**Air-cooled induction servo motor, 38.4 kW**

**Who needs it**
- We supply machine builders, who fit the motor into presses, winders and extruders and drive it from their own inverter on 400 V mains.
- They want high power from a short, light motor, with full torque held at standstill.

**Ratings**
- 38.4 kW: 125 N m at 2935 rpm, continuous from standstill upward
- 500 N m peak, reversing; top speed 6500 rpm
- Winding no more than 105 K (class F) above 40 °C air

**Shaft loads**
- Radial: 7000 N at the middle of the shaft end
- Axial: 1750 N toward the motor, 1100 N away from it
- Bearings last 4,000 h at the full radial load and 3000 rpm
- The inverter's shaft currents must not ruin the bearings

**Must fit**
- Flange FF265: spigot 230 j6, four 14 mm holes on 265 mm
- Plain shaft end 38 k6 x 80, centre thread M12
- Feet: shaft height 112 mm, holes for M10 on 500 x 190 mm, the first pair 53 mm behind the flange face
- Cable entries M50, M40, M20 and M16; 12-pin M23 feedback socket that can be turned
- Speed feedback of 2048 pulses, 5 V TTL, and a winding temperature signal

**Size and mass**
- Up to 700 mm behind the flange face
- Up to 150 mm to either side of the shaft
- Up to 500 mm above the feet
- Up to 115 kg, lifted whole by one hook

**Environment**
- Indoors, shaft horizontal, clean air, IP23

**Volume**
- 1,000 a year

# The design

**Torque sets the core**

Four poles at 100 Hz turn at just under 3000 rpm, which suits 2935 rpm. I take a rotor of 124 mm diameter and 290 mm length. At 125 N m the shear in the air gap is 125 / (2 x 0.0035 m³) = 18 kPa, ordinary for an air-cooled machine. The peak asks for 71 kPa, for short moves only.

Both cores are stacks of 580 sheets of 0.5 mm M400-50A, stamped. The stator has 36 slots, the rotor 28 bars, skewed by one stator slot (10 degrees). The gap is 0.5 mm a side, so the rotor's face is ground on the finished rotor.

**Cooling at standstill**

At about 90% efficiency 4.3 kW must leave the motor. The frame's four sides offer 0.34 m²; at 10 W/m²K and 60 K they shed some 0.2 kW. IP23 permits openings, so the air goes through the motor. A fan on the shaft would stop with the shaft, just when standstill torque is asked for. A separately driven blower it is, and at this volume a stock size 160 unit.

Its place follows from the limits:
- Behind the motor, its 167 mm from guard to box lid would end at 763 mm, over the 700 allowed.
- On top with its axis along the shaft and its outlet in the middle, the scroll would reach 200 mm to one side, over the 150 allowed.
- On top with its axis across the shaft, it stays within the flange's width and adds no length.
- A size 200 unit, scaled up, would stand about 504 mm above the feet. Size 160 stands 448.

The air drops into the rear housing and crosses the rear coil ends. It runs forward through eight finned ducts in the frame's corners and fourteen 9 mm ducts in the rotor, crosses the front coil ends and leaves by louvres in the front shield.

**A frame that is also the air duct**

An aluminium extrusion (6063-T6), 220 mm square and 386 mm long, gives ducts, fins and bolt ports in one section. I estimate it at 11 kg. The same section in cast iron would weigh 29 kg and bring the motor to 120 kg, over the limit.

Aluminium outgrows the steel core by 200 x 11.5e-6 = 0.0023 mm a kelvin, so a shrink fit of 0.08 mm is gone after 35 K of common warming. The fit therefore isn't trusted with torque. An 8 x 7 key under the whole core takes it: 500 N m at 100 mm radius is 5000 N on 3.5 x 290 mm, or 5 MPa. A step in the bore and a snap ring hold the core endwise.

Four M10 tie bolts run through the corners and draw both end castings together. At 15 kN each and a friction of 0.15 they hold 9 kN at the joints, against 5 kN from peak torque.

**The loaded shaft end**

The front bearing sits 73.5 mm behind the load and 490.5 mm ahead of the rear one, so 7000 N becomes 8050 N on it. A 6309, rated 55 kN, would last only 1,800 h. A 6409, rated 76 kN, lasts (76 / 8.05)³ million turns, about 4,700 h.

The C45 shaft is 45 mm there. Bending is 7000 x 73.5 N mm, or 57 MPa; peak torque puts 46 MPa of shear in the 38 mm end. The two front shoulders get 1 mm fillets, ground with their seats.

The front bearing floats against a wave spring, so that the shaft can grow. Its seat is a steel insert, since a bare aluminium seat would open as it warms. The insert has 0.18 mm of interference; 60 K takes 130 x 11e-6 x 60 = 0.09 mm of that. It is honed after shrinking.

The 6208 at the rear locates the shaft. A phenolic sleeve and washer insulate it, and the encoder's hub is insulated too, so no current loop closes through shaft and frame.

**Rotor cage**

Copper bars would lose less, but 28 of them must be brazed to two rings. I cast bars and rings in one shot into the stack, in A380, which die casts readily. The price is resistance about 2.5 times that of pure aluminium. It adds some 1.3 kW to the 4.3 kW of heat, and this is the design's chief weakness (see the check).

**Winding and its leads**

The inverter's steep pulses call for 0.5 mm PPSU slot liners, closed by hoods of the same film that lap 3 mm inside them. Resin bonds the winding. Six leads rise through a window in the frame to a six-stud board, where three copper links join them in delta: 86 A in the line is 50 A in each 10 mm² lead.

The terminal box has a separate base, wall and lid. The wall carries all four entries on one milled face. The board stands 14 mm off centre, away from them, to give the supply cable room.

**How the rest is made at 1,000 a year**

- Shields, covers and boxes are gravity die castings in A356. The moulds last for years, and only joints, seats, holes and openings that must fit are machined. The shape needs draft and, at machined faces, about 1 to 1.5 mm of stock.
- The flange is turned from S355 plate, because four bolts and the spigot carry the whole motor.
- Louvre plates are punched from 0.8 mm sheet, with hoods that open downward.
- Gaskets are die cut from 1.5 mm foam and squeezed to 1 mm, against spacer rings or cast pads.
- Bearings, encoder, M23 socket, terminal board, seal and blower are bought.

**Lifting in a 56 mm gap**

The terminal box and scroll leave about 56 mm between them. A 54 mm wide lug of 6 mm S355 fits there, bolted by a bent foot. The motor's 1000 N acts 18 mm from the screws and bends the foot. Across its two 11 mm holes that is 18,000 / 192 = 94 MPa.

**Assembly and service**

The wound stator slides into the heated frame from the rear. The rear bearing is closed in the open, by screws from the encoder's side, because its inner cap can't be reached later. Rotor and rear housing then go in together. The winding sensor is plugged in through the air inlet, before the blower covers it. Front shield, tie bolts and flange follow, then encoder, boxes and blower. In service the encoder lies behind four cover screws, and the blower comes off with four more, once its guard and connection box are off.

**Check against the brief**

- Power, torque and 6500 rpm: to be tested. The A380 cage slips more, so the inverter must run above 100 Hz for 2935 rpm.
- Winding rise of 105 K: missed by estimate, at about 113 K. Pure aluminium in the same mould is the remedy, but the model still has A380. This stays open until the cage is changed and the rise worked out again, also for standstill, where the line takes 102 A.
- Radial load: strength of shaft and front shield to be tested. Bearing life: met by calculation, about 4,700 h against 4,000. Life with steady full thrust added is still to be worked out.
- Axial loads: taken by the rear bearing, to be tested.
- Shaft currents: the loop is open, but the front bearing can still see discharges; to be tested. If they mark it, an earthing brush must be added to the shaft.
- Flange, shaft end, feet, entries, socket, feedback and temperature signal: met as drawn, with four 14 mm holes on 265 mm, end 38 k6 x 80 with M12, feet at 112 mm on 500 x 190 mm from 53 mm, M50, M40, M20 and M16, 12 pins and 2048 pulses. The spigot measures 230 mm, but its j6 has still to be entered as a tolerance. The flange hangs 8 mm below the feet, so a bed must end behind it.
- Length: met, 628 mm of 700 with the socket turned rearward, which leaves 72 mm for the mating plug.
- Side: met by the motor itself, 132 mm of 150 with the socket turned outward. A mating plug needs room beyond that, so the socket is better turned rearward.
- Height: met, 448 mm of 500.
- Mass: met, 102 kg calculated, of 115.
- One-hook lift: the lug's foot holds by calculation, 94 MPa against a yield of 355; jerks and the angle at which the motor hangs are to be tested.
- IP23: to be tested. Mesh gaps are 7.2 mm, but the guard faces sideways and spray may enter. Should it reach live parts, the guard needs a hood.
- 1,000 a year: the processes suit it; not costed.

design.py (build123d, millimetres) builds the pieces and their assembly, and ends with product, the parts list, where each made piece names the folder of its shop programs. Its other words: bodies: what moves as one, the first standing still; joins: how the copies of a body hold; joints: a tree, each at 0 in the pose drawn; holds_by: the pair that keeps a setting, or hand, or load; flexible: thin and springy; cables: drawn only; order: each copy with the way it comes from, and how far; show: about six seconds of the product at work; stands: false if it is held, hung or bolted down; mounted: what a wall, door or bench holds; in_place: wound, tied or threaded where it sits; carries: the load of its use; yearly: how many are made in a year; spec: the ratings, loads, sizes and flows of such a product; drives: what moves each axis; tools: tool points with their payload; tolerances: datums, sizes and fits that matter, by piece. Part 1 of 3:

FILE: design.py
"""Through-ventilated four-pole induction servo motor, 220 mm frame, 38.4 kW, with a radial blower."""
from functools import cache
from math import asin, atan2, cos, degrees, radians, sin, sqrt, tan

from build123d import *


# Pieces on the shaft's axis are built along their own z, which runs rearward; their y is up.
# ---- Stations, from the flange face rearward
AXIS_Z = 120
FRAME_X, HOUSING_X, COVER_X = 89, 475, 597
GASKET, GASKET_SHEET = 1, 1.5  # cellular rubber is squeezed by a third, down to the spacer ring or cast pad round each screw
SPACER_D, SPACER_GRIP = {4: 7, 5: 8, 6: 10}, 0.4
STOCK = 1.5  # on cast faces that are machined
CAST_R = 2  # in the corners of cast hollows
LEAD = 0.8  # lead-in of bores and spigots
PLAY, SEAT_PLAY = 0.04, 0.02  # come off each spigot, and off the encoder's seat
PILOT_PLAY = 0.09  # the flange is clocked true to the shaft within this before its screws are tightened
PITCH = {3: 0.5, 4: 0.7, 5: 0.8, 6: 1, 8: 1.25, 10: 1.5, 12: 1.75}
TAP_DRILL = {3: 2.5, 4: 3.3, 5: 4.2, 6: 5, 8: 6.8, 10: 8.5, 12: 10.2}
CLEAR = {3: 3.4, 4: 4.5, 5: 5.5, 6: 6.6, 8: 9, 10: 11}
RUN_OUT = 1.75  # pitches drilled past a blind thread

# ---- Flange FF265 to IEC 60072: spigot 230 j6, four holes of 14
FLANGE_W, FLANGE_D, FLANGE_T = 240, 300, 15
SPIGOT_D, SPIGOT_H = 230, 4
MOUNT_CIRCLE, MOUNT_D = 265, 14
FLANGE_MOUTH, FLANGE_CONE_END, PILOT_D = 165, 5, 150
FLANGE_SCREW_CIRCLE, FLANGE_SCREW_SEAT, FLANGE_SINK_D = 196, 4.5, 15

# ---- Frame
HALF, BEVEL, BEVEL_R = 110, 8, 4
FRAME_L = HOUSING_X - FRAME_X
GROOVES, GROOVE_DEPTH = ((53, 69), (83, 99)), 0.8
BORE_D, FRONT_BORE_D, RAW_BORE_D = 200, 198, 195
DUCT_HALF, DUCT_RING, DUCT_START, DUCT_RIB, DUCT_R = 105.5, 104.5, 43, 4, 2.5
FINS, FIN_T, FIN_TIP = (49.5, 57, 64.5, 72), 3.2, 102  # four in each duct
RECESS_D, RECESSES = 213, ((112, 145), (449, 469))  # they open the ducts to the bore, so that the air crosses both coil ends
SEAT_LEAD, SEAT_LEAD_L = 1, 3  # the cone that leads the core into its seat
SNAP_D, SNAP_W, SNAP_T, SNAP_GROOVE_W, SNAP_GAP = 203, 5, 3, 3.2, 14  # snap ring SB 200 behind the core
TIE, TIE_PORT_R, TIE_L, TIE_WASHER = 90, 9.5, 440, 2  # four tie bolts in the corners, drawn to 15 kN; the warm frame adds 12
DOWEL_AT, DOWEL_D, DOWEL_L = (-100, 100), 5, 16
WINDOW_X, WINDOW_L, WINDOW_W, WINDOW_R = 114, 32, 56, 8  # way of the winding leads
REGISTER_L, REGISTER_R = 4, 93  # the shields' spigots
# Feet to IEC 60072: shaft height 112, holes 190 apart
FOOT_H, FOOT_HALF, FOOT_HOLE, FOOT_INNER, FOOT_X = 112, 95, 11.5, 76, (53, 553)
FOOT_TOP, FOOT_NOSE, FOOT_BLEND = 104, 44.5, 12
FOOT_SEAT_W, FOOT_SEAT_DEPTH, FOOT_SEAT_R = 22, 26, 4  # milled flat for the washer of an M10 bolt

# ---- Front shield
HUB_FACE_D, HUB_STEP, SHAFT_HOLE_D = 136, 9, 56
SHIELD_FRONT, RIB_W, RIB_BLEND, BLOCK_HALF = 25, 28, 2, 50
WAIST_R, SCOOP, SCOOP_BLEND = 105.5, ((106.5, 56), (160, 80.5)), 3  # the corner pockets: a round waist and a conical back, blended into their walls
SHIELD_WALL, SHIELD_FLOOR, ARM_FLOOR, ARM_HALF, INNER_HALF = 7, 33, 39, 41, 102
FRONT_HUB_R, FRONT_HUB_END = 74, 50
VENT_Z, VENT_L, VENT_H = 61.5, 43, 78
SEAL = (45, 62, 7)  # bore, outside, width
SEAL_X, INSERT_X, SPRING_X, FRONT_BEARING_X = 5, 14, 16, 19
# The reinforced front bearing lasts 4700 h under the greatest radial load, 7000 N, and 20000 h under 4300 N, at 3000 rpm
FRONT_BEARING, REAR_BEARING = (45, 120, 29), (40, 80, 18)  # 6409 and 6208
INSERT_D, INSERT_BORE, INSERT_FIT, INSERT_PLAY = 130, 108, 0.18, 0.02  # the steel seat of the floating bearing: it stays tight in the warm shield, and is honed to size once it is shrunk in
TIE_THREAD, FLANGE_THREAD = 17.3, 16.5

# ---- Louvre plates
PLATE_X, PLATE_L, PLATE_H, PLATE_R, PLATE_T, PLATE_SCREW, PLATE_THREAD = 57, 62, 102, 3, 0.8, 47, 8.5
LOUVRES, LOUVRE_PITCH, LOUVRE_L, LOUVRE_W, LOUVRE_H = 10, 8.3, 55, 7, 4.5

# ---- Rear housing
HOUSING_L = COVER_X - GASKET - HOUSING_X
PLENUM_END, POT_FRONT, POT_R, POT_FLOOR, POT_BORE_R = 112, 36, 63, 70, 56.5
POT_MOUTH_D, POT_MOUTH_L, POT_HOLE_D = 118, 6, 60
REAR_BEARING_X, SLEEVE_D, SLEEVE_BORE, SLEEVE_T, SLEEVE_FIT, SLEEVE_START = 515, 86, 70, 2, 0.04, 0.3
SLEEVE_PLAY = 0.05  # the sleeve's bore closes by its fit when it is pressed in, and leaves the bearing a slip fit
SLEEVE_END = REAR_BEARING_X + REAR_BEARING[2] + SLEEVE_T - HOUSING_X
TIE_SEAT, TIE_WELL_D, COLUMN_R, LUG_W = 37, 21, 14, 24
CAP_D, CAP_T, CAP_GAP, CAP_BORE, CAP_CIRCLE = 116, 10, 0.2, 48, 100
CAP_PILOT, CAP_PIN_AT = 1.5, (0, CAP_CIRCLE / 2)  # the pilot carries the insulating washer, and a dowel clocks the cap to its screws
POCKET_Y, POCKET_L, POCKET_H, POCKET_R, POCKET_DEPTH, POCKET_MOUTH = -79.5, 72, 49, 8, 32, 7
POCKET_Z = FOOT_X[1] - HOUSING_X
POCKET_CAP_L, POCKET_CAP_H, POCKET_CAP_R, POCKET_CAP_RISE, POCKET_CAP_WALL = 84, 64, 12, 6, 2
SKIRT_L, SKIRT_GRIP = 6.5, 0.3
BEAD, BEAD_START, BEAD_LAND, BEAD_GROOVE, BEAD_GROOVE_W = 0.8, 2.5, 0.8, 1, 3  # the cap's bead snaps into a groove in the pocket's mouth
TROUGH_W, TROUGH_FLOOR, TROUGH_WALL = 20, 93, 4  # way of the feedback leads
JACK_R, JACK_HOLE, JACK_L, JACK_MOUTH, JACK_DEPTH, JACK_PLUG_L = 84, 8, 14, 5.5, 7, 18  # the winding sensor's connector
SOCKET_X, SOCKET_Y, SOCKET_HOLE, SOCKET_SCREWS = 580, -84, 16, 19.8  # M23 flange socket
SOCKET_FLANGE, SOCKET_NECK, SOCKET_AXIS = 3, 14, 29.5
COVER_SCREWS = [(-102, -40), (-40, 102), (102, 40), (40, -102)]
COVER_H, COVER_CROWN, COVER_EDGE, COVER_WALL, COVER_HOLLOW, COVER_SEAT, COVER_SINK_D = 14, 1400, 2, 3.5, 102, 8, 11
COVER_LIP, COVER_LIP_D, COVER_THREAD, SOLE_THREAD, M3_THREAD = 4, POT_MOUTH_D - 0.2, 12.5, 11.5, 6
ENCODER_X, ENCODER_D, ENCODER_L, ENCODER_WING_R, ENCODER_OUTLET_X = 550, 58, 40, 38, 583

# ---- Stator and rotor
CORE_X, CORE_L = 150, 290
CORE_END = CORE_X + CORE_L
SHEET = 0.5  # electrical steel, sold with its C5 insulation on both faces
SHEETS = round(CORE_L / SHEET)
# The ground core is shrunk in and bonded. The frame outgrows it by 0.0023 a kelvin, so the key carries the torque, and step and snap ring hold it endwise
SHRINK_FIT, CORE_STOCK = 0.08, 0.2  # the stock is a side, on the ground faces of both cores
KEY_W, KEY_H, KEY_SEAT = 8, 7, 96.5  # under the whole core; 500 N m press its flanks with 5 MPa
SEAMS, SEAM_W, SEAM_DEPTH = 6, 5, 1.5  # grooves in the core's back, in which the pressed stack is welded
STATOR_BORE, STATOR_SLOTS, SLOT_MOUTH, SLOT_TIP, SLOT_NECK = 125, 36, 3, 63.5, 65
SLOT_CENTRE, SLOT_R, SLOT_SLANT = 79.5, 4.3, 180 / STATOR_SLOTS
LINER_T, LINER_CUFF = 0.5, 4  # a heavy liner, for the inverter's steep pulses
WEDGE_CENTRE, WEDGE_END = 66, 69  # the wedge is a hood of the same film, whose legs lap inside the liner
BUNDLE_D, INNER_LAYER, OUTER_LAYER, ELBOW_R = 10.5, 71.4, 82.7, 8
COIL_SPANS, COIL_RISES, COIL_FLARE = (7, 9, 11), (22, 33, 44), 12  # slots spanned; crowns and round legs above the core
GROUP_TURN = 30  # the first inner group; an outer group lies opposite each
SEPARATOR_T, SEPARATOR_FROM, SEPARATOR_H, CORD_D = 0.3, 15, 33, 1.2
SENSOR_D, SENSOR_TURN, SENSOR_ARC = 2.8, 105, 15  # buried in the front coil ends, which lie in the warmest air
AIR_GAP, ROTOR_SLOTS, SKEW, CORE_SEAT_D = 0.5, 28, 10, 50
ROTOR_D = STATOR_BORE - 2 * AIR_GAP
BAR_TOP, BAR_FOOT, BAR_MOUTH = (57.3, 3.4), (46, 2.1), 2.6  # centre and radius of the slot's two rounds
ROTOR_DUCTS, ROTOR_DUCT_D, ROTOR_DUCT_CIRCLE = 14, 9, 66  # cooling air passes through the rotor, inside the end rings
RING_IN, RING_OUT, RING_L, RING_WALL, RING_FLOOR = 39, 61, 22, 5.6, 6
# Shaft end 38 k6 x 80 to IEC 60072, centre thread M12 to DIN 332-D
SHAFT_D, SHAFT_L, CENTRE_D, CENTRE_THREAD = 38, 80, 18, 28
END_FIT = 0.01  # to the middle of k6
SHOULDER_R = 1  # in the two shoulders that the radial load bends
SHAFT_BODY_D, SHAFT_NECK_D, JOURNAL_END, STUB_D, STUB_END, STUB_THREAD, STUB_CENTRE_D = 54, 47, 540, 12, 567, 13, 7
CIRCLIP_D, CIRCLIP_T, BEARING_FIT = 37.5, 1.75, 0.01  # DIN 471 groove; k5 seats

# ---- Terminal box
BOX_X, BOX_L, BOX_W, BOX_R, BOX_DRAFT = 184, 190, 171, 3, 1.5
BASE_H, WALL_H, LID_H, LID_EDGE, LID_SEAT = 10, 67, 13, 6, 3.5
BASE_Z = HALF + GASKET
WALL_Z = BASE_Z + BASE_H + GASKET + WALL_H / 2
LID_Z = WALL_Z + WALL_H / 2 + GASKET
RIM_L, RIM_W = BOX_L - 1.8, BOX_W - 1.8
BAND_W, BAND_DEPTH, LID_NOTCH = 50, 1, 18
BOX_SCREW = (86.5, 75.5)
LID_THREAD, WALL_THREAD, WALL_SINK_D = 12.5, 15, 11.2  # the lid is screwed to the wall, and the wall from below to the base
BOX_INNER, BOX_CORNER = (88.5, 77), 19  # half sizes inside the wall; its corner fillets
BOX_FLOOR, LIP_H, LIP_PLAY, LIP_T = 5, 3, 0.4, 3.5
BASE_SCREW, BASE_SEAT, BASE_THREAD = (80, 37), 6, 10.5
# Entries to EN 60423: thread, place along the box, height, head of its plug, turn of its slot
ENTRY_PITCH, ENTRY_DEPTH = 1.5, 14
ENTRIES = ((50, -47.5, 0.5, 56, 5), (40, 47.5, 0.5, 46, 90), (20, 0, -14.5, 24, -8), (16, 0, 18.5, 20, -20))
# Terminal board to DIN 46294 with six M8 studs
BOARD_X, BOARD_Y = 12, 14  # away from the entries, to leave the supply cable its room
BOARD_SEAT, BOARD_L, BOARD_W, BOARD_H, STUD_PITCH, STUD_H, COLLAR_H = 16, 115, 70, 18, 40, 31, 6
EARTH_AT, EARTH_SEAT, EARTH_THREAD, BOARD_THREAD = (66, -56), 21, 15, 11.5
LINK_W, LINK_T, PALM_T = 18, 2, 1.5
LUG_PALM, LUG_CRANK, LUG_SHANK, LUG_BARREL = 18, 45, 14, 8.4  # the lugs are angled down, so that the winding leads run under the entries
STUD_WASHER = 1.6
LEAD_D, LEAD_R, LEAD_LANES, LEAD_Y = 6, 94, (106, 115, 124), 13.5  # the six winding leads
BUSH_Z, BUSH_T, BUSH_GRIP = 0.25, 3, 0.3  # their rubber bush

# ---- Lifting lug and rating plate
EYE_X, EYE_W, EYE_T, EYE_H, EYE_D, EYE_DROP, EYE_R = 306, 54, 6, 160, 26, 24.5, 10
EYE_FOOT, EYE_SCREW_Y, EYE_SCREW_PITCH = 31, 18, 26
LABEL_AT, LABEL_L, LABEL_W = (325, -29), 60, 40

# ---- Blower: a stock unit of size 160 with its stock guard; built about the wheel's axis, z toward the inlet
BLOWER_X, BLOWER_Z = 440, 213
SCROLL_HALF, SCROLL_WALL, SCROLL_EDGE = 51, 3.5, 2.5
SPIRAL = (((-5, -4), 89), ((-5, 8), 101), ((9, 8), 115), ((9, -8), 131))  # centre and radius of each quarter, from the tongue
OUTLET = (48, 140)
SOLE, SOLE_T, SOLE_SPAN, SOLE_HALF = HALF + GASKET - BLOWER_Z, 5, (37, 156), 64
SOLE_SCREWS, SOLE_SCREW_Z = (43.5, 148), 57.5
EARS = (((-84, 73), (-106, 54), (-105.5, 12), (-85, 30)), ((139.5, -4), (140, 48), (105, 80), (110, 30)))
EAR_T = 4.5
ARROW_AT = (121, -11)
MOUTH_D, GUARD_CIRCLE, GUARD_THREAD = 166, 176, 8
INLET_D, INLET_T, BELL_R, BELL_BEND, BELL_ANGLE, THROAT_BEND, THROAT_D = 183, 1, 83, 20, 50, 4, 126
GUARD_D, GUARD_BORE, GUARD_T, GUARD_H = INLET_D, 167, 2.5, 11
MESH_PITCH, MESH_WIRE, MESH_WIRES = 8, 0.8, 20
MESH_CROWN = 700  # the mesh is a shallow crown that curls down into its rim
MESH_LAYERS = ((90, 0, 77, (84.6, 1.2)), (0, 0.9, 76.5, (84, 0.5)))  # way of the wires, their drop under the top, radius where they curl, radius and height of their ends
MOTOR_PAD, MOTOR_PAD_D, MOTOR_LEAD_D, NECK_CIRCLE = 44, 78, 14, 58
FAN_ROTOR_D, FAN_NOSE_D, FAN_SHOULDER, FAN_FACE = 92, 66, 22, 53
WHEEL_D, WHEEL_EYE, WHEEL_Z, WHEEL_W, WHEEL_T = 160, 130, -30, 66, 1
BLADES, BLADE_T, BLADE_ROOT, BLADE_FLAT, BLADE_R, BLADE_BEND, BLADE_TIP = 36, WHEEL_T, 66, 6.5, 6, 60, 2
FAN_BOX_W, FAN_BOX_R, FAN_BOX_H, FAN_NECK_W, FAN_NECK_H, FAN_LID_H, FAN_BOX_WALL, FAN_BOX_EDGE = 114, 8, 36, 76, 9, 6, 3, 3
FAN_BOX_PAD, FAN_BOX_CORNER, FAN_LID_SCREW, FAN_LID_SEAT, FAN_LID_THREAD = 28, 17, 49, 3, 10
STRIP_X, STRIP_Y, STRIP_PITCH, STRIP_Z, STRIP_THREAD = 10, 35.5, 12, 20, 7  # its clamps face along the wall, the supply's toward the entry
FAN_EARTH_AT, FAN_EARTH_THREAD, RING_LUG_T, RING_LUG_REACH, LOCK_WASHER = (0, -44), 7.5, 0.8, 12, 0.8


# ---- Features that many pieces share
def polar(r, angle):
    return r * cos(radians(angle)), r * sin(radians(angle))


def circle_of(d, count, start=0):
    return [polar(d / 2, start + 360 * i / count) for i in range(count)]


def corners(x, y):
    return [(x, y), (-x, y), (-x, -y), (x, -y)]


def turned(*profile):
    """The solid of a (radius, z) outline."""
    with BuildPart() as part:
        with BuildSketch(Plane.XZ):
            Polygon(*profile, align=None)
        revolve(axis=Axis.Z)
    return part.part


def tube(outside, bore, z0, z1):
    return turned((bore / 2, z0), (outside / 2, z0), (outside / 2, z1), (bore / 2, z1))


def sink(points, way, cutter):
    """Takes the cutter, drawn along +z from its mouth, out of the piece at each point."""
    with Locations(*[Plane(origin=p, z_dir=way) for p in points]):
        add(cutter, mode=Mode.SUBTRACT)


def hole(d, depth):
    return tube(d, 0, -STOCK - 1, depth)


def drilled_depth(size, thread):
    return round(thread + RUN_OUT * PITCH[size], 1)


def blind(d, depth):
    return turned((0, -1), (d / 2, -1), (d / 2, depth), (0, depth + d / 2 * tan(radians(20))))


def tapped(size, thread):
    core, deep = TAP_DRILL[size] / 2, drilled_depth(size, thread)
    return turned((0, -1), (size / 2, -1), (size / 2, thread), (core, thread), (core, deep), (0, deep + core * tan(radians(20))))


def at_z(points, z):
    return [(x, y, z) for x, y in points]


def slab(x0, x1, y0, y1, z0, z1):
    return Solid.make_box(x1 - x0, y1 - y0, z1 - z0, Plane(origin=(x0, y0, z0)))


def tray(outline, mouth, floor, draft):
    """A cast hollow from z = mouth to z = floor, with rounded corners."""
    with BuildPart() as hollow:
        extrude(Plane.XY.offset(mouth) * outline, floor - mouth, taper=draft)
        fillet(hollow.edges().group_by(Axis.Z)[-1 if floor > mouth else 0], CAST_R)
    return hollow.part


def flat_gasket(outline, screws, size):
    """As cut from the sheet; it grips the spacer ring or pad of each screw."""
    with BuildPart() as gasket:
        with BuildSketch():
            add(outline)
            with Locations(*screws):
                Circle((SPACER_D[size] - SPACER_GRIP) / 2, mode=Mode.SUBTRACT)
        extrude(amount=GASKET_SHEET)
    return gasket.part


def gasket_pads(screws, size):
    """Cast under a lid's joint, they stop it when its gasket is squeezed."""
    with Locations(*screws):
        add(turned((0, -GASKET), (SPACER_D[size] / 2 - 0.1, -GASKET), (SPACER_D[size] / 2, 0), (0, 0)))


UP, DOWN = (0, 0, 1), (0, 0, -1)
TIES = corners(TIE, TIE)
FLANGE_SCREWS = circle_of(FLANGE_SCREW_CIRCLE, 8)
CAP_SCREWS = circle_of(CAP_CIRCLE, 4, 45)
WING_SCREWS = circle_of(2 * ENCODER_WING_R, 2, 90)
GUARD_SCREWS = circle_of(GUARD_CIRCLE, 4)
NECK_SCREWS = circle_of(NECK_CIRCLE, 4, 45)
BOX_SCREWS = corners(*BOX_SCREW)
BASE_SCREWS = corners(*BASE_SCREW)
BOARD_SCREWS = [(BOARD_X + side * STUD_PITCH / 2, BOARD_Y) for side in (-1, 1)]
STUDS = [(i * STUD_PITCH, side * STUD_PITCH / 2) for side in (-1, 1) for i in (-1, 0, 1)]
EYE_SCREWS = [(side * EYE_SCREW_PITCH / 2, EYE_SCREW_Y) for side in (-1, 1)]
FAN_LID_SCREWS = corners(FAN_LID_SCREW, FAN_LID_SCREW)
STRIP_SCREWS = [(STRIP_X, STRIP_Y + side * STRIP_PITCH / 2) for side in (-1, 1)]
SOLE_CORNERS = [(x, side * SOLE_SCREW_Z) for x in SOLE_SCREWS for side in (-1, 1)]
SOCKET_CORNERS = corners(SOCKET_SCREWS / 2, SOCKET_SCREWS / 2)
JACK_AT = polar(JACK_R, 135)
# Tapped holes in the tops of the frame and of the rear housing, in their own coordinates
FRAME_BOX_HOLES = [(y, HALF, BOX_X + x - FRAME_X) for x, y in BASE_SCREWS]
FRAME_EYE_HOLES = [(y, HALF, EYE_X + x - FRAME_X) for x, y in EYE_SCREWS]
SOLE_HOLES = [(y, HALF, BLOWER_X + x - HOUSING_X) for x, y in SOLE_CORNERS]
SOCKET_HOLES = [(SOCKET_Y + a, HALF, SOCKET_X - HOUSING_X + b) for a, b in SOCKET_CORNERS]
AIR_INLET = (BLOWER_X + sum(OUTLET) / 2 - HOUSING_X, OUTLET[1] - OUTLET[0] - 2 * SCROLL_WALL, 2 * (SCROLL_HALF - SCROLL_WALL))


# ---- Flange
def make_flange():
    spigot, pilot = SPIGOT_D / 2, PILOT_D / 2
    with BuildPart() as flange:
        add(turned((FLANGE_MOUTH / 2, -SPIGOT_H), (spigot - LEAD, -SPIGOT_H), (spigot, LEAD - SPIGOT_H), (spigot, 0), (FLANGE_D / 2, 0),
                   (FLANGE_D / 2, FLANGE_T), (pilot + LEAD, FLANGE_T), (pilot, FLANGE_T - LEAD), (pilot, FLANGE_CONE_END)))
        Box(FLANGE_W, FLANGE_W, 4 * FLANGE_T, mode=Mode.INTERSECT)
        sink(at_z(circle_of(MOUNT_CIRCLE, 4, 45), 0), UP, hole(MOUNT_D, FLANGE_T))
        sink(at_z(FLANGE_SCREWS, 0), UP, hole(CLEAR[8], FLANGE_T))
        sink(at_z(FLANGE_SCREWS, -SPIGOT_H), UP, hole(FLANGE_SINK_D, SPIGOT_H + FLANGE_SCREW_SEAT))
    return flange.part


# ---- Frame
def square_outline(grooves=GROOVES):
    """The bevelled square with four shallow grooves a side."""
    side = [(HALF, BEVEL - HALF)]
    for a, b in sorted([*grooves, *((-b, -a) for a, b in grooves)]):
        side += [(HALF, a), (HALF - GROOVE_DEPTH, a + GROOVE_DEPTH), (HALF - GROOVE_DEPTH, b - GROOVE_DEPTH), (HALF, b)]
    side.append((HALF, HALF - BEVEL))
    points = [Vector(p).rotate(Axis.Z, 90 * quarter) for quarter in range(4) for p in side]
    with BuildSketch() as outline:
        Polygon(*points, align=None)
        fillet([v for v in outline.vertices() if min(abs(v.X), abs(v.Y)) > HALF - BEVEL - 0.1], BEVEL_R)
    return outline.sketch


def frame_section():
    """The extrusion: eight finned air ducts and four bolt ports lie in its corners."""
    with BuildSketch() as ducts:
        Rectangle(2 * DUCT_HALF, 2 * DUCT_HALF)
        Circle(DUCT_RING, mode=Mode.SUBTRACT)
        for turn in (0, 90):
            Rectangle(2 * DUCT_START, 3 * HALF, rotation=turn, mode=Mode.SUBTRACT)
            Rectangle(DUCT_RIB, 3 * HALF, rotation=turn + 45, mode=Mode.SUBTRACT)
        with Locations(*TIES):
            Circle(TIE_PORT_R, mode=Mode.SUBTRACT)
        with Locations(*corners(TIE + TIE_PORT_R, TIE + TIE_PORT_R)):
            Rectangle(2 * TIE_PORT_R + 8, 2 * TIE_PORT_R + 8, mode=Mode.SUBTRACT)
        fillet(ducts.vertices(), DUCT_R)
        for turn in (0, 90):
            with Locations(Rot(0, 0, turn)), Locations(*[(0, side * y) for y in FINS for side in (-1, 1)]):
                SlotOverall(2 * FIN_TIP, FIN_T, mode=Mode.SUBTRACT)
    with BuildSketch() as section:
        add(square_outline())
        add(ducts.sketch, mode=Mode.SUBTRACT)
        Circle(RAW_BORE_D / 2, mode=Mode.SUBTRACT)
        with Locations((0, -KEY_SEAT)):
            RectangleRounded(KEY_W + 0.2, 2 * KEY_H + 1.2, 0.5, mode=Mode.SUBTRACT)
        with Locations(*TIES):
            Circle(CLEAR[10] / 2, mode=Mode.SUBTRACT)
    return section.sketch


def frame_bore():
    """Radius and z of the bore, from the rear: the stator stops on the step."""
    r, front, stop = BORE_D / 2, FRONT_BORE_D / 2, CORE_X - FRAME_X
    return [(r + LEAD, FRAME_L), (r, FRAME_L - LEAD), (r, stop), (front, stop), (front, LEAD), (front + LEAD, 0)]


SEAT_MOUTH = RECESSES[1][0] - FRAME_X
SNAP_GROOVE = (CORE_END - FRAME_X, CORE_END - FRAME_X + SNAP_GROOVE_W)
SEAT_CONE = [(BORE_D / 2, SEAT_MOUTH - SEAT_LEAD_L), (BORE_D / 2 + SEAT_LEAD, SEAT_MOUTH)]


def frame_window():
    with BuildSketch(Plane.XZ.offset(-HALF)) as window:
        with Locations((0, WINDOW_X - FRAME_X)):
            RectangleRounded(WINDOW_W, WINDOW_L, WINDOW_R)
    return window.sketch


def make_frame():
    with BuildPart() as frame:
        extrude(frame_section(), FRAME_L)
        add(turned((0, FRAME_L), *frame_bore(), (0, 0)), mode=Mode.SUBTRACT)
        add([tube(RECESS_D, 0, start - FRAME_X, end - FRAME_X) for start, end in RECESSES], mode=Mode.SUBTRACT)
        add(turned((0, SEAT_MOUTH - SEAT_LEAD_L), *SEAT_CONE, (0, SEAT_MOUTH)), mode=Mode.SUBTRACT)
        add(tube(SNAP_D, 0, *SNAP_GROOVE), mode=Mode.SUBTRACT)
        extrude(frame_window(), HALF / 2, mode=Mode.SUBTRACT)
        sink(FRAME_BOX_HOLES, (0, -1, 0), tapped(6, BASE_THREAD))
        sink(FRAME_EYE_HOLES, (0, -1, 0), hole(10, 20))
        sink([(*DOWEL_AT, 0)], UP, blind(DOWEL_D, DOWEL_L / 2 + 1))
        sink([(*DOWEL_AT, FRAME_L)], DOWN, blind(DOWEL_D, DOWEL_L / 2 + 1))
    return frame.part


# ---- Shields
def shield_block(z0, z1, joint):
    """The shields' outside: the frame's square with a foot at each lower corner, which blends into the frame's bevel at z = joint."""
    sole, inward = -FOOT_H - STOCK, 1 if joint - z0 < z1 - joint else -1
    right = [(FOOT_INNER - 4, -HALF), (FOOT_INNER, sole), (HALF, sole), (HALF, HALF - BEVEL), (HALF - BEVEL, HALF)]
    with BuildPart() as block:
        with BuildSketch(Plane.XY.offset(z0)) as outline:
            Polygon(*right, *[(-x, y) for x, y in right[::-1]], align=None)
            fillet([v for v in outline.vertices() if v.Y > 0], BEVEL_R)
        extrude(amount=z1 - z0)
        for side in (-1, 1):
            facet = Plane(origin=(side * HALF, BEVEL - FOOT_H, joint), z_dir=(-side / BEVEL, 1 / BEVEL, inward / FOOT_BLEND))
            split(bisect_by=facet, keep=Keep.TOP)
    return block.part


def corner_pocket(top):
    """Spanner room behind a flange hole; the lower ones end on the feet."""
    with BuildPart() as pocket:
        with BuildSketch(Plane.XZ) as profile:
            Polygon((WAIST_R - 0.2, 5), *SCOOP, (SCOOP[1][0], 5), align=None)
            fillet(profile.vertices().sort_by_distance((*SCOOP[0], 0))[0], 16)
        revolve(axis=Axis.Z)
        reach = 160 if top else FOOT_TOP
        with BuildSketch(Plane.XY.offset(5)):
            with Locations((BLOCK_HALF, BLOCK_HALF)):
                Rectangle(110, reach - BLOCK_HALF, align=Align.MIN)
        extrude(amount=85, taper=1.2, mode=Mode.INTERSECT)
        walls = [face for face in pocket.faces().filter_by(GeomType.PLANE) if abs(face.normal_at().Z) < 0.1]
        fillet([edge for wall in walls for edge in wall.edges() if edge.geom_type != GeomType.LINE], SCOOP_BLEND)
    return pocket.part


def foot_seat(side, z0, z1):
    """What a cutter sweeps from the side, to leave the top of a foot flat from z0 to z1."""
    with BuildSketch(Plane(origin=(side * HALF, FOOT_SEAT_R - FOOT_TOP, (z0 + z1) / 2), x_dir=(0, 0, 1), z_dir=(-side, 0, 0))) as seat:
        SlotCenterToCenter(z1 - z0, 2 * FOOT_SEAT_R)
    return seat.sketch


FRONT_FOOT_SEAT = (FOOT_NOSE - 2 * FOOT_SEAT_R, FOOT_X[0] + FOOT_SEAT_W / 2)
REAR_FOOT_SEAT = (POCKET_Z - FOOT_SEAT_W / 2, POCKET_Z + FOOT_SEAT_W / 2)


def front_shield_room():
    """The hollow: a ring round the hub, four arms, and four scoops that catch the air from the ducts."""
    back = FRAME_X + REGISTER_L + 2 * STOCK
    (r0, z0), (r1, z1) = SCOOP
    with BuildPart() as scoop:
        with BuildSketch(Plane.XY.offset(-back)) as mouth:
            with Locations((BLOCK_HALF + 3, BLOCK_HALF + 3)):
                Rectangle(INNER_HALF - BLOCK_HALF - 3, INNER_HALF - BLOCK_HALF - 3, align=Align.MIN)
            with Locations((TIE + 10, TIE + 10)):
                RectangleRounded(40, 40, 10, mode=Mode.SUBTRACT)
            fillet([v for v in mouth.vertices() if max(v.X, v.Y) > INNER_HALF - 0.1], 5)
        extrude(amount=back - ARM_FLOOR, taper=2)
        mirror(about=Plane.XY, mode=Mode.REPLACE)
        with BuildSketch(Plane.XZ.rotated((0, 0, 45))) as profile:
            knee = (r0 - SHIELD_WALL - 1, z0 + 4.5)
            Polygon((0, z0 - 10), (knee[0] - 0.6, z0 - 10), knee, (r1, z1 + SHIELD_WALL + 1.5), (r1, back + 1), (0, back + 1), align=None)
            fillet(profile.vertices().sort_by_distance((*knee, 0))[0], 10)
        extrude(amount=HALF, both=True, mode=Mode.INTERSECT)
    with BuildPart() as room:
        with BuildSketch(Plane.XZ) as profile:
            Polygon((0, FRONT_HUB_END + STOCK), (FRONT_HUB_R, FRONT_HUB_END + STOCK), (FRONT_HUB_R + 1, SHIELD_FLOOR), (REGISTER_R - 2, SHIELD_FLOOR), (REGISTER_R, back), (0, back), align=None)
            fillet(profile.vertices().group_by(Axis.Y)[0], 4)
        revolve(axis=Axis.Z)
        for quarter in range(4):
            with BuildSketch(Plane.XY.offset(back).rotated((0, 0, 90 * quarter))):
                with Locations((INNER_HALF - 17, 0)):
                    RectangleRounded(34, 2 * ARM_HALF, 5)
            extrude(amount=ARM_FLOOR - back, taper=2)
        with PolarLocations(0, 4):
            add(scoop.part)
    return room.part


def vent(side):
    with BuildPart() as window:
        with BuildSketch(Plane(origin=(side * (HALF + 1), 0, VENT_Z), x_dir=(0, 0, 1), z_dir=(-side, 0, 0))):
            RectangleRounded(VENT_L, VENT_H, 5)
        extrude(amount=16, taper=3)
    return window.part


@cache
def front_shield_casting():
    seat, face, bearing = PILOT_D / 2 + STOCK, HUB_FACE_D / 2 + STOCK, INSERT_D / 2 - STOCK
    with BuildPart() as shield:
        with BuildSketch(Plane.XY.offset(SHIELD_FRONT)):
            with PolarLocations(90, 8):
                Rectangle(60, RIB_W + 1)
        extrude(amount=FLANGE_T - STOCK - SHIELD_FRONT, taper=3)
        add(slab(-130, 130, -130, 130, SHIELD_FRONT, FRAME_X + STOCK))
        fillet([edge for edge in shield.edges().filter_by_position(Axis.Z, SHIELD_FRONT, SHIELD_FRONT) if edge.length < HALF], RIB_BLEND)
        add(shield_block(0, FRAME_X + STOCK, FRAME_X), mode=Mode.INTERSECT)
        add(turned((0, -STOCK), (face, -STOCK), (face + 0.5, HUB_STEP - STOCK), (seat, HUB_STEP - STOCK), (seat + 1, SHIELD_FRONT), (0, SHIELD_FRONT)))
        add(turned((0, FRAME_X), (FRONT_BORE_D / 2 + STOCK, FRAME_X), (FRONT_BORE_D / 2 + 1.1, FRAME_X + REGISTER_L + STOCK), (0, FRAME_X + REGISTER_L + STOCK)))
        upper, lower = corner_pocket(True), corner_pocket(False).mirror(Plane.XZ)
        add([upper, upper.mirror(Plane.YZ), lower, lower.mirror(Plane.YZ)], mode=Mode.SUBTRACT)
        for side in (-1, 1):
            with BuildSketch(Plane.XZ.offset(FOOT_H + 4)):
                Polygon((side * (BLOCK_HALF + 0.8), 5), (side * (BLOCK_HALF + 2), SHIELD_FRONT + 6), (side * 64, FOOT_NOSE), (side * 120, FOOT_NOSE), (side * 120, 5), align=None)
            extrude(amount=FOOT_TOP - FOOT_H - 6, mode=Mode.SUBTRACT)
        add([front_shield_room(), vent(-1), vent(1)], mode=Mode.SUBTRACT)
        add(turned((0, SEAL_X + STOCK), (SEAL[1] / 2 - 2, SEAL_X + STOCK), (SEAL[1] / 2 - STOCK, INSERT_X + STOCK), (bearing - 1, INSERT_X + STOCK), (bearing, FRONT_HUB_END + 2), (0, FRONT_HUB_END + 2)), mode=Mode.SUBTRACT)
    return shield.part


def make_front_shield():
    pilot, register, seat = (PILOT_D - PILOT_PLAY) / 2, (FRONT_BORE_D - PLAY) / 2, INSERT_D / 2
    end = FRAME_X + REGISTER_L
    with BuildPart() as shield:
        add(front_shield_casting())
        # Hub face, pilot and seat of the flange
        add(turned((0, -3), (0, 0), (HUB_FACE_D / 2, 0), (HUB_FACE_D / 2, HUB_STEP), (pilot - LEAD, HUB_STEP), (pilot, HUB_STEP + LEAD), (pilot, FLANGE_T), (130, FLANGE_T), (130, -3)), mode=Mode.SUBTRACT)
        # Joint face and spigot
        add(turned((0, end), (register - LEAD, end), (register, end - LEAD), (register, FRAME_X), (170, FRAME_X), (170, end + 3), (0, end + 3)), mode=Mode.SUBTRACT)
        # Seats of the seal and of the bearing's insert
        add(turned((0, -1), (SHAFT_HOLE_D / 2, -1), (SHAFT_HOLE_D / 2, SEAL_X), (SEAL[1] / 2, SEAL_X), (SEAL[1] / 2, INSERT_X - LEAD), (SEAL[1] / 2 + LEAD, INSERT_X), (seat, INSERT_X),
                   (seat, FRONT_HUB_END - LEAD), (seat + LEAD, FRONT_HUB_END), (FRONT_HUB_R + 2, FRONT_HUB_END), (FRONT_HUB_R + 2, FRONT_HUB_END + 3), (0, FRONT_HUB_END + 3)), mode=Mode.SUBTRACT)
        add(slab(-120, 120, -120, -FOOT_H, 0, 100), mode=Mode.SUBTRACT)
        extrude([foot_seat(side, *FRONT_FOOT_SEAT).face() for side in (-1, 1)], FOOT_SEAT_DEPTH, mode=Mode.SUBTRACT)
        sink([(side * FOOT_HALF, -FOOT_H, FOOT_X[0]) for side in (-1, 1)], (0, 1, 0), hole(FOOT_HOLE, 12))
        sink(at_z(FLANGE_SCREWS, FLANGE_T), UP, tapped(8, FLANGE_THREAD))
        sink(at_z(TIES, FRAME_X), DOWN, tapped(10, TIE_THREAD))
        sink([(*DOWEL_AT, FRAME_X)], DOWN, blind(DOWEL_D, DOWEL_L / 2 + 1))
        for side in (-1, 1):
            sink([(side * HALF, y, PLATE_X) for y in (-PLATE_SCREW, PLATE_SCREW)], (-side, 0, 0), tapped(4, PLATE_THREAD))
    return shield.part


def make_bearing_insert():
    """A steel cup in the front shield: the floating bearing slides in it, and the wave spring keeps it on its floor."""
    outside, bore = (INSERT_D + INSERT_FIT) / 2, (FRONT_BEARING[1] + INSERT_PLAY) / 2
    return turned((INSERT_BORE / 2, INSERT_X), (outside - LEAD, INSERT_X), (outside, INSERT_X + LEAD), (outside, FRONT_HUB_END), (bore + LEAD, FRONT_HUB_END), (bore, FRONT_HUB_END - LEAD), (bore, SPRING_X), (INSERT_BORE / 2, SPRING_X))


def pocket_mouth(side, stock=0.0, depth=0.0):
    with BuildSketch(Plane(origin=(side * (HALF - depth), POCKET_Y, POCKET_Z), x_dir=(0, 0, 1), z_dir=(-side, 0, 0))) as mouth:
        RectangleRounded(POCKET_L - 2 * stock, POCKET_H - 2 * stock, POCKET_R - stock)
    return mouth.sketch


def foot_pocket(side):
    """Room for a foot bolt and its spanner, as cast."""
    with BuildPart() as pocket:
        extrude(pocket_mouth(side, 1.1), POCKET_DEPTH, taper=2)
    return pocket.part


def air_inlet():
    z, length, width = AIR_INLET
    with BuildPart() as window:
        with BuildSketch(Plane.XZ.offset(-HALF)):
            with Locations((0, z)):
                RectangleRounded(width, length, 4)
        extrude(amount=HALF - REGISTER_R + 6, taper=2)
    return window.part


def trough(z, grow, draft):
    with BuildPart() as way:
        with BuildSketch(Plane.XY.offset(z).rotated((0, 0, 135))):
            with Locations((TIE, 0)):
                RectangleRounded(TIE, TROUGH_W + 2 * grow, 4)
        extrude(amount=HOUSING_L + 3 - z, taper=-draft)
    return way.part


def plenum():
    """The air room of the rear housing, round the pot that holds the bearing and the encoder."""
    front = -REGISTER_L - 2 * STOCK
    with BuildPart() as room:
        with BuildSketch(Plane.XY.offset(front)) as outline:
            Rectangle(2 * INNER_HALF, 2 * INNER_HALF)
            with Locations(*corners(TIE + COLUMN_R, TIE + COLUMN_R)):
                RectangleRounded(4 * COLUMN_R, 4 * COLUMN_R, COLUMN_R, mode=Mode.SUBTRACT)
            with PolarLocations(REGISTER_R + 10, 4):
                RectangleRounded(20, LUG_W, 2, mode=Mode.SUBTRACT)
            fillet([v for v in outline.vertices() if max(abs(v.X), abs(v.Y)) > INNER_HALF - 0.1], 5)
        extrude(amount=PLENUM_END - front, taper=1)
        add(turned((0, POT_FRONT - STOCK), (POT_R - 2, POT_FRONT - STOCK), (POT_R, POT_FRONT + 0.5), (POT_R + 1.5, PLENUM_END - 3), (POT_R + 4.5, PLENUM_END), (0, PLENUM_END)), mode=Mode.SUBTRACT)
        with BuildSketch(Plane.XY.offset(POCKET_Z - POCKET_L / 2 - 6)):
            with Locations(*[(side * HALF, POCKET_Y - 15) for side in (-1, 1)]):
                RectangleRounded(2 * POCKET_DEPTH + 10, POCKET_H + 40, 8)
        extrude(amount=POCKET_L + 10, taper=-1, mode=Mode.SUBTRACT)
        add(trough(TROUGH_FLOOR - TROUGH_WALL, 5, 2), mode=Mode.SUBTRACT)
        with BuildSketch(Plane.XY.offset(PLENUM_END - 8)):
            with Locations(*COVER_SCREWS):
                Circle(8)
        extrude(amount=10, taper=-3, mode=Mode.SUBTRACT)
    return room.part


def housing_hollows():
    """What the rear half of the die forms: the encoder's pot, the trough and the wells of the upper tie bolts."""
    back = HOUSING_L + 3
    with BuildPart() as hollows:
        add(turned((0, POT_FLOOR + STOCK), (POT_BORE_R, POT_FLOOR + STOCK), (POT_BORE_R + 1.2, back), (0, back)))
        add(trough(TROUGH_FLOOR, 0, 2))
        with Locations(*TIES[:2]):
            add(turned((0, TIE_SEAT + STOCK), (TIE_WELL_D / 2 + 0.3, TIE_SEAT + STOCK), (TIE_WELL_D / 2 + 2, back), (0, back)))
    return hollows.part


@cache
def rear_housing_casting():
    with BuildPart() as housing:
        add(shield_block(-STOCK, HOUSING_L + STOCK, 0))
        add(turned((0, -REGISTER_L - STOCK), (BORE_D / 2 + 1.1, -REGISTER_L - STOCK), (BORE_D / 2 + STOCK, 0), (0, 0)))
        add([plenum(), housing_hollows(), air_inlet(), foot_pocket(-1), foot_pocket(1)], mode=Mode.SUBTRACT)
        add(turned((0, POT_FRONT - 2), (SLEEVE_D / 2 - STOCK, POT_FRONT - 2), (SLEEVE_D / 2 - STOCK - 1, SLEEVE_END - STOCK), (0, SLEEVE_END - STOCK)), mode=Mode.SUBTRACT)
        sink(at_z(TIES, -STOCK), UP, turned((0, 0), (4.8, 0), (4, TIE_SEAT - 4), (0, TIE_SEAT - 4)))
    return housing.part


def make_rear_housing():
    register, seat, mouth = (BORE_D - PLAY) / 2, SLEEVE_D / 2, POT_MOUTH_D / 2
    with BuildPart() as housing:
        add(rear_housing_casting())
        # Joint face and spigot
        add(turned((0, -REGISTER_L), (register - LEAD, -REGISTER_L), (register, LEAD - REGISTER_L), (register, 0), (170, 0), (170, -8), (0, -8)), mode=Mode.SUBTRACT)
        # Hub face, seat of the insulating sleeve, the pot's floor and mouth, and the rear face
        add(turned((0, POT_FRONT - 3), (POT_R + 1, POT_FRONT - 3), (POT_R + 1, POT_FRONT), (seat + LEAD, POT_FRONT), (seat, POT_FRONT + LEAD), (seat, SLEEVE_END), (POT_HOLE_D / 2, SLEEVE_END), (POT_HOLE_D / 2, POT_FLOOR),
                   (POT_BORE_R - 0.5, POT_FLOOR), (POT_BORE_R - 0.5, HOUSING_L - POT_MOUTH_L), (mouth, HOUSING_L - POT_MOUTH_L), (mouth, HOUSING_L - LEAD), (mouth + LEAD, HOUSING_L), (170, HOUSING_L), (170, HOUSING_L + 3), (0, HOUSING_L + 3)), mode=Mode.SUBTRACT)
        add(slab(-120, 120, -120, -FOOT_H, -10, 130), mode=Mode.SUBTRACT)
        extrude([pocket_mouth(side).face() for side in (-1, 1)], POCKET_MOUTH, mode=Mode.SUBTRACT)
        extrude([pocket_mouth(side, -BEAD_GROOVE, BEAD_START).face() for side in (-1, 1)], BEAD_GROOVE_W, mode=Mode.SUBTRACT)
        extrude([foot_seat(side, *REAR_FOOT_SEAT).face() for side in (-1, 1)], FOOT_SEAT_DEPTH, mode=Mode.SUBTRACT)
        sink([(side * FOOT_HALF, -FOOT_H, POCKET_Z) for side in (-1, 1)], (0, 1, 0), hole(FOOT_HOLE, 12))
        sink(at_z(TIES, 0), UP, hole(CLEAR[10], TIE_SEAT + 1))
        sink(at_z(TIES, HOUSING_L), DOWN, hole(TIE_WELL_D, HOUSING_L - TIE_SEAT))
        sink([(*DOWEL_AT, 0)], UP, blind(DOWEL_D, DOWEL_L / 2 + 1))
        sink(at_z(CAP_SCREWS, POT_FRONT), UP, hole(CLEAR[6], POT_FLOOR - POT_FRONT))
        sink([(*CAP_PIN_AT, POT_FRONT)], UP, blind(CLEAR[DOWEL_D], DOWEL_L / 2 + 1))
        sink(at_z(WING_SCREWS, POT_FLOOR), DOWN, tapped(3, M3_THREAD))
        sink(at_z(COVER_SCREWS, HOUSING_L), DOWN, tapped(5, COVER_THREAD))
        sink([(*JACK_AT, TROUGH_FLOOR)], DOWN, hole(JACK_HOLE, TROUGH_WALL + 2))
        sink(SOLE_HOLES, (0, -1, 0), tapped(5, SOLE_THREAD))
        sink(SOCKET_HOLES, (0, -1, 0), tapped(3, M3_THREAD))
        sink([(SOCKET_Y, HALF, SOCKET_X - HOUSING_X)], (0, -1, 0), hole(SOCKET_HOLE, 26))
    return housing.part


def crown(height):
    """All that lies under a shallow dome."""
    with BuildPart() as dome:
        with Locations((0, 0, height - COVER_CROWN)):
            Sphere(COVER_CROWN, rotation=(0, 90, 0))
    return dome.part


def cover_opening():
    with BuildSketch() as opening:
        RectangleRounded(2 * COVER_HOLLOW, 2 * COVER_HOLLOW, 12)
        with Locations(*COVER_SCREWS):
            Circle(8.5, mode=Mode.SUBTRACT)
    return opening.sketch


@cache
def rear_cover_casting():
    lip = POT_MOUTH_D / 2
    with BuildPart() as hollow:
        extrude(Plane.XY.offset(-1) * cover_opening(), COVER_H, taper=3)
        add(crown(COVER_H - COVER_WALL), mode=Mode.INTERSECT)
    with BuildPart() as cover:
        extrude(Plane.XY.offset(-1) * square_outline(()), COVER_H + 2, taper=2)
        add(crown(COVER_H), mode=Mode.INTERSECT)
        fillet(cover.faces().sort_by(Axis.Z)[-1].edges(), COVER_EDGE)
        add(hollow.part, mode=Mode.SUBTRACT)
        add(turned((lip - 3.5, -COVER_LIP), (lip + 1, -COVER_LIP), (lip + 1.5, COVER_H - 3), (lip - 4, COVER_H - 3)))
        with BuildSketch(Plane.XY.offset(COVER_SEAT)):  # each screw sits in a notch that is open to the side
            with PolarLocations(0, 4), Locations(Vector(COVER_SCREWS[0]) - (COVER_SINK_D / 2, 0)):
                SlotCenterToCenter(COVER_SINK_D, COVER_SINK_D)
        extrude(amount=COVER_H - COVER_SEAT, taper=-4, mode=Mode.SUBTRACT)
    return cover.part


def make_rear_cover():
    lip = COVER_LIP_D / 2
    with BuildPart() as cover:
        add(rear_cover_casting())
        add(turned((lip - LEAD, -COVER_LIP), (lip, LEAD - COVER_LIP), (lip, 0), (160, 0), (160, -COVER_LIP)), mode=Mode.SUBTRACT)
        sink(at_z(COVER_SCREWS, 0), UP, hole(CLEAR[5], COVER_SEAT))
    return cover.part


def make_cover_gasket():
    with BuildSketch() as outline:
        RectangleRounded(2 * HALF - 2, 2 * HALF - 2, 14)
        add(cover_opening(), mode=Mode.SUBTRACT)
    return flat_gasket(outline.sketch, COVER_SCREWS, 5)


def make_well_plug():
    """Shuts a lower tie bolt's well, which would otherwise join the foot pocket to the encoder's room."""
    r = TIE_WELL_D / 2
    ribs = [point for z in (-5.5, -3.7, -1.9) for point in ((r - 0.4, z), (r + 0.02, z + 1), (r + 0.02, z + 1.4), (r - 0.4, z + 1.4))]
    return turned((r - 1.4, -5.5), *ribs, (r - 0.4, 0), (r + 1, 0), (r + 1, 1.2), (0, 1.2), (0, 0), (r - 1.4, 0))


def make_louvre_plate():
    with BuildPart() as hood:
        with BuildSketch(Plane.YZ):
            Polygon((-LOUVRE_W / 2, 0), (LOUVRE_W / 2, 0), (-LOUVRE_W / 2, LOUVRE_H), align=None)
        extrude(amount=LOUVRE_L / 2, both=True)
        with BuildSketch(Plane.XZ):
            Trapezoid(LOUVRE_L, LOUVRE_H, 45, align=(Align.CENTER, Align.MIN))
        extrude(amount=LOUVRE_W, both=True, mode=Mode.INTERSECT)
    with BuildPart() as plate:
        with BuildSketch():
            RectangleRounded(PLATE_L, PLATE_H, PLATE_R)
            with GridLocations(0, 2 * PLATE_SCREW, 1, 2):
                Circle(CLEAR[4] / 2, mode=Mode.SUBTRACT)
        extrude(amount=PLATE_T)
        with GridLocations(0, LOUVRE_PITCH, 1, LOUVRES):
            with Locations((0, 0, PLATE_T)):
                add(hood.part)
            add(hood.part, mode=Mode.SUBTRACT)
    return plate.part

def make_pocket_cap():
    """Closes a foot-bolt pocket; its rubber skirt is squeezed into the pocket's mouth, where its bead snaps in."""
    wall, flank, land = POCKET_CAP_WALL, 25, 1.2
    with BuildPart() as cap:
        with BuildSketch():
            RectangleRounded(POCKET_CAP_L, POCKET_CAP_H, POCKET_CAP_R)
        extrude(amount=land, taper=2)
        extrude(cap.faces().sort_by(Axis.Z)[-1], POCKET_CAP_RISE - land, taper=flank + 5)
        fillet(cap.edges().group_by(Axis.Z)[-1], 2)
        with BuildSketch():
            RectangleRounded(POCKET_CAP_L - 2.2 * wall, POCKET_CAP_H - 2.2 * wall, POCKET_CAP_R - 1.1 * wall)
        extrude(amount=POCKET_CAP_RISE - wall, taper=flank, mode=Mode.SUBTRACT)
        with BuildSketch(Plane.XY.offset(-BEAD_START)):
            RectangleRounded(POCKET_L + 2 * SKIRT_GRIP, POCKET_H + 2 * SKIRT_GRIP, POCKET_R + SKIRT_GRIP)
        extrude(amount=POCKET_CAP_RISE - wall + BEAD_START)
        with BuildSketch(Plane.XY.offset(-BEAD_START - BEAD_LAND)) as bead:
            RectangleRounded(POCKET_L + 2 * BEAD, POCKET_H + 2 * BEAD, POCKET_R + BEAD)
        extrude(amount=BEAD_LAND)
        extrude(bead.sketch, BEAD_START + BEAD_LAND - SKIRT_L, taper=24)
        with BuildSketch(Plane.XY.offset(-SKIRT_L)):
            RectangleRounded(POCKET_L - 2 * wall, POCKET_H - 2 * wall, POCKET_R - wall)
        extrude(amount=POCKET_CAP_RISE - wall + SKIRT_L, taper=1, mode=Mode.SUBTRACT)
    return cap.part


# ---- Stator
def slot_half_width(r, inset=0.0):
    """The slot widens so that the teeth are parallel."""
    return (SLOT_R - inset) / cos(radians(SLOT_SLANT)) - (SLOT_CENTRE - r) * tan(radians(SLOT_SLANT))


def slot_body(start, inset=0.0):
    """A stator slot on +x, from radius start to its round bottom."""
    dx, dy = polar(SLOT_R - inset, 90 + SLOT_SLANT)
    with BuildSketch() as slot:
        with BuildLine():
            Polyline((SLOT_CENTRE + dx, dy), (start, slot_half_width(start, inset)), (start, -slot_half_width(start, inset)), (SLOT_CENTRE + dx, -dy))
            ThreePointArc((SLOT_CENTRE + dx, -dy), (SLOT_CENTRE + SLOT_R - inset, 0), (SLOT_CENTRE + dx, dy))
        make_face()
    return slot.sketch


def mirrored(half):
    return [*half, *[(x, -y) for x, y in half[::-1]]]


def stator_slot():
    with BuildSketch() as slot:
        add(slot_body(SLOT_NECK))
        Polygon(*mirrored([(STATOR_BORE / 2 - 2, -SLOT_MOUTH / 2), (SLOT_TIP, -SLOT_MOUTH / 2), (SLOT_NECK, -slot_half_width(SLOT_NECK))]), align=None)
    return slot.sketch


def stator_sheet(outside):
    with BuildSketch() as sheet:
        Circle(outside / 2)
        Circle(STATOR_BORE / 2, mode=Mode.SUBTRACT)
        with PolarLocations(0, STATOR_SLOTS, SLOT_SLANT):
            add(stator_slot(), mode=Mode.SUBTRACT)
        with PolarLocations(BORE_D / 2, SEAMS):
            Rectangle(2 * SEAM_DEPTH, SEAM_W, mode=Mode.SUBTRACT)
        with Locations((0, -KEY_SEAT)):
            Rectangle(KEY_W + 0.1, KEY_H, align=(Align.CENTER, Align.MAX), mode=Mode.SUBTRACT)
    return sheet.sketch


def make_stator_lamination():
    with BuildPart() as lamination:
        extrude(stator_sheet(BORE_D + SHRINK_FIT), SHEET)
    return lamination.part


def make_stator_ring():
    """As it sits in its groove, with its gap over the keyway."""
    with BuildPart() as ring:
        with BuildSketch():
            Circle(SNAP_D / 2)
            Circle(SNAP_D / 2 - SNAP_W, mode=Mode.SUBTRACT)
            Rectangle(SNAP_GAP, SNAP_D, align=(Align.CENTER, Align.MAX), mode=Mode.SUBTRACT)
        extrude(amount=SNAP_T)
    return ring.part


def make_stator_key():
    with BuildPart() as key:
        Box(KEY_W, KEY_H, CORE_L, align=(Align.CENTER, Align.MAX, Align.MIN))
        chamfer(key.edges().group_by(Axis.Z)[0], 0.5)
    return key.part


def make_slot_liner():
    """It runs up to the tooth tips."""
    with BuildPart() as liner:
        with BuildSketch():
            add(slot_body(SLOT_NECK))
            add(slot_body(SLOT_NECK, LINER_T), mode=Mode.SUBTRACT)
        extrude(amount=CORE_L + 2 * LINER_CUFF)
    return liner.part


WEDGE_R = slot_half_width(WEDGE_CENTRE, LINER_T) * cos(radians(SLOT_SLANT))
WEDGE_LEG = (WEDGE_END - WEDGE_CENTRE) / cos(radians(SLOT_SLANT))


def wedge_leg(r):
    """Root and tip of the wedge's leg on +y, on the face that lies r from the hood's centre."""
    root = Vector(WEDGE_CENTRE, 0) + polar(r, 90 + SLOT_SLANT)
    return root, root + polar(WEDGE_LEG, SLOT_SLANT)


def flipped(point):
    return Vector(point.X, -point.Y)


def make_slot_wedge():
    """It closes the slot under the tooth tips and laps 3 mm inside the liner, so that no seam leads from the copper to the steel."""
    inner, outer = wedge_leg(WEDGE_R - LINER_T), wedge_leg(WEDGE_R)
    with BuildPart() as wedge:
        with BuildSketch():
            with BuildLine():
                for (root, _), r in ((inner, WEDGE_R - LINER_T), (outer, WEDGE_R)):
                    ThreePointArc(flipped(root), (WEDGE_CENTRE - r, 0), root)
                Polyline(*inner, *outer[::-1])
                Polyline(*[flipped(p) for p in (*inner, *outer[::-1])])
            make_face()
        extrude(amount=CORE_L + 2 * LINER_CUFF)
    return wedge.part


def slot_copper():
    """The room inside wedge and liner."""
    root, tip = wedge_leg(WEDGE_R - LINER_T)
    bottom = Vector(SLOT_CENTRE, 0) + polar(SLOT_R - LINER_T, 90 + SLOT_SLANT)
    with BuildSketch() as copper:
        with BuildLine():
            ThreePointArc(flipped(root), (WEDGE_CENTRE - WEDGE_R + LINER_T, 0), root)
            Polyline(root, tip, bottom)
            ThreePointArc(bottom, (SLOT_CENTRE + SLOT_R - LINER_T, 0), flipped(bottom))
            Polyline(flipped(bottom), flipped(tip), flipped(root))
        make_face()
    return copper.sketch


def coil_quarter(layer, span, rise):
    """From the middle of the core out of one slot, round the elbow, to the middle of the crown."""
    slot, top = span * SLOT_SLANT, CORE_L / 2
    bend = slot - degrees(atan2(ELBOW_R, layer))
    radial = Vector(*polar(1, bend))
    crown_section = Plane(origin=radial * layer + (0, 0, top + rise), x_dir=radial, z_dir=radial.rotate(Axis.Z, 90)) * Face(Wire.make_circle(BUNDLE_D / 2))
    leg = radial * layer + radial.rotate(Axis.Z, 90) * ELBOW_R
    with BuildPart() as coil:
        bar = slot_copper().rotate(Axis.Z, slot)
        extrude(bar, top + LINER_CUFF + 0.5, dir=UP)
        round_leg = Plane(origin=leg + (0, 0, top + COIL_FLARE), x_dir=radial, z_dir=UP) * Face(Wire.make_circle(BUNDLE_D / 2))
        loft([(Pos(0, 0, top + LINER_CUFF + 0.5) * bar).face(), round_leg], ruled=True)
        extrude(round_leg, rise - ELBOW_R - COIL_FLARE)
        revolve(crown_section, Axis((0, 0, top + rise - ELBOW_R), -radial), 90)
        revolve(crown_section, Axis((0, 0, 0), DOWN), bend)
    return coil.part


def coil_group(layer):
    """Three concentric coils, each nine turns of eight 1.0 mm wires, which cross over at the crowns; drawn as solid bundles"""
    with BuildPart() as group:
        for span, rise in zip(COIL_SPANS, COIL_RISES):
            add(coil_quarter(layer, span, rise))
        mirror(about=Plane.XZ)
        with Locations((layer, 0, CORE_L / 2 + COIL_RISES[1])):
            Box(4, 4, COIL_RISES[2] - COIL_RISES[0])
        mirror(about=Plane.XY)
    return group.part


def make_inner_coil_group():
    return coil_group(INNER_LAYER)


def make_outer_coil_group():
    return coil_group(OUTER_LAYER)


SEPARATOR_R, SEPARATOR_ARC = OUTER_LAYER - BUNDLE_D / 2, 358


def make_phase_separator():
    with BuildPart() as separator:
        with BuildSketch(Plane.XZ):
            with Locations((SEPARATOR_R - SEPARATOR_T, 0)):
                Rectangle(SEPARATOR_T, SEPARATOR_H, align=Align.MIN)
        revolve(axis=Axis.Z, revolution_arc=SEPARATOR_ARC)
    return separator.part


def make_lacing():
    """One turn of cord round both layers of coil ends; z = 0 is the end of the core."""
    inner, outer = INNER_LAYER - (BUNDLE_D + CORD_D) / 2, OUTER_LAYER + (BUNDLE_D + CORD_D) / 2
    low, high = LINER_CUFF + 2, COIL_RISES[2] + (BUNDLE_D + CORD_D) / 2
    with BuildPart() as cord:
        with BuildLine(Plane.XZ) as path:
            FilletPolyline((inner, low), (outer, low), (outer, high), (inner, high), radius=(BUNDLE_D + CORD_D) / 2, close=True)
        with BuildSketch(Plane(origin=path.wire() @ 0, z_dir=path.wire() % 0)):
            Circle(CORD_D / 2)
        sweep()
    return cord.part


SENSOR_R, SENSOR_X = SEPARATOR_R + SENSOR_D / 2, CORE_X - sum(COIL_RISES[1:]) / 2


def make_temperature_sensor():
    """In its sleeve it follows the gusset between two crowns and the phase separator."""
    with BuildPart() as sensor:
        with BuildSketch(Plane.XZ):
            with Locations((SENSOR_R, 0)):
                Circle(SENSOR_D / 2)
        revolve(axis=Axis.Z, revolution_arc=SENSOR_ARC)
    return sensor.part


# ---- Rotor
def rotor_slot(inset=0.0, reach=ROTOR_D / 2 + 2):
    """A pear-shaped slot on +x."""
    (top, big), (foot, small) = BAR_TOP, BAR_FOOT
    lean = 90 + degrees(asin((big - small) / (top - foot)))
    (ax, ay), (bx, by) = polar(big - inset, lean), polar(small - inset, lean)
    with BuildSketch() as slot:
        with BuildLine():
            Line((foot + bx, by), (top + ax, ay))
            ThreePointArc((top + ax, ay), (top + big - inset, 0), (top + ax, -ay))
            Line((top + ax, -ay), (foot + bx, -by))
            ThreePointArc((foot + bx, -by), (foot - small + inset, 0), (foot + bx, by))
        make_face()
        with Locations(((top + reach) / 2, 0)):
            Rectangle(reach - top, BAR_MOUTH - 2 * inset)
    return slot.sketch


def rotor_sheet(outside, bore):
    with BuildSketch() as sheet:
        Circle(outside / 2)
        Circle(bore / 2, mode=Mode.SUBTRACT)
        with PolarLocations(0, ROTOR_SLOTS):
            add(rotor_slot(), mode=Mode.SUBTRACT)
        with PolarLocations(ROTOR_DUCT_CIRCLE / 2, ROTOR_DUCTS):
            Circle(ROTOR_DUCT_D / 2, mode=Mode.SUBTRACT)
    return sheet.sketch


def make_rotor_lamination():
    with BuildPart() as lamination:
        extrude(rotor_sheet(ROTOR_D, CORE_SEAT_D), SHEET)
    return lamination.part


def end_ring():
    """On z = 0; its groove takes the balancing weights."""
    inner, outer = RING_IN + RING_WALL, RING_OUT - RING_WALL
    with BuildPart() as ring:
        with BuildSketch(Plane.XZ) as section:
            Polygon((RING_IN, 0), (RING_OUT, 0), (RING_OUT - 0.6, RING_L), (outer + 1, RING_L), (outer, RING_FLOOR), (inner, RING_FLOOR), (inner - 1, RING_L), (RING_IN + 0.6, RING_L), align=None)
            fillet(section.vertices().group_by(Axis.Y)[1], CAST_R)
        revolve(axis=Axis.Z)
    return ring.part


def skewed(face):
    return Solid.make_loft([Pos(0, 0, CORE_L * part) * Rot(0, 0, SKEW * part) * face.outer_wire() for part in (0, 0.25, 0.5, 0.75, 1)], ruled=True)


def cage_bars():
    bar = skewed(rotor_slot(0.02, ROTOR_D / 2 - 0.05).face())
    return [bar.rotate(Axis.Z, 360 * i / ROTOR_SLOTS) for i in range(ROTOR_SLOTS)]
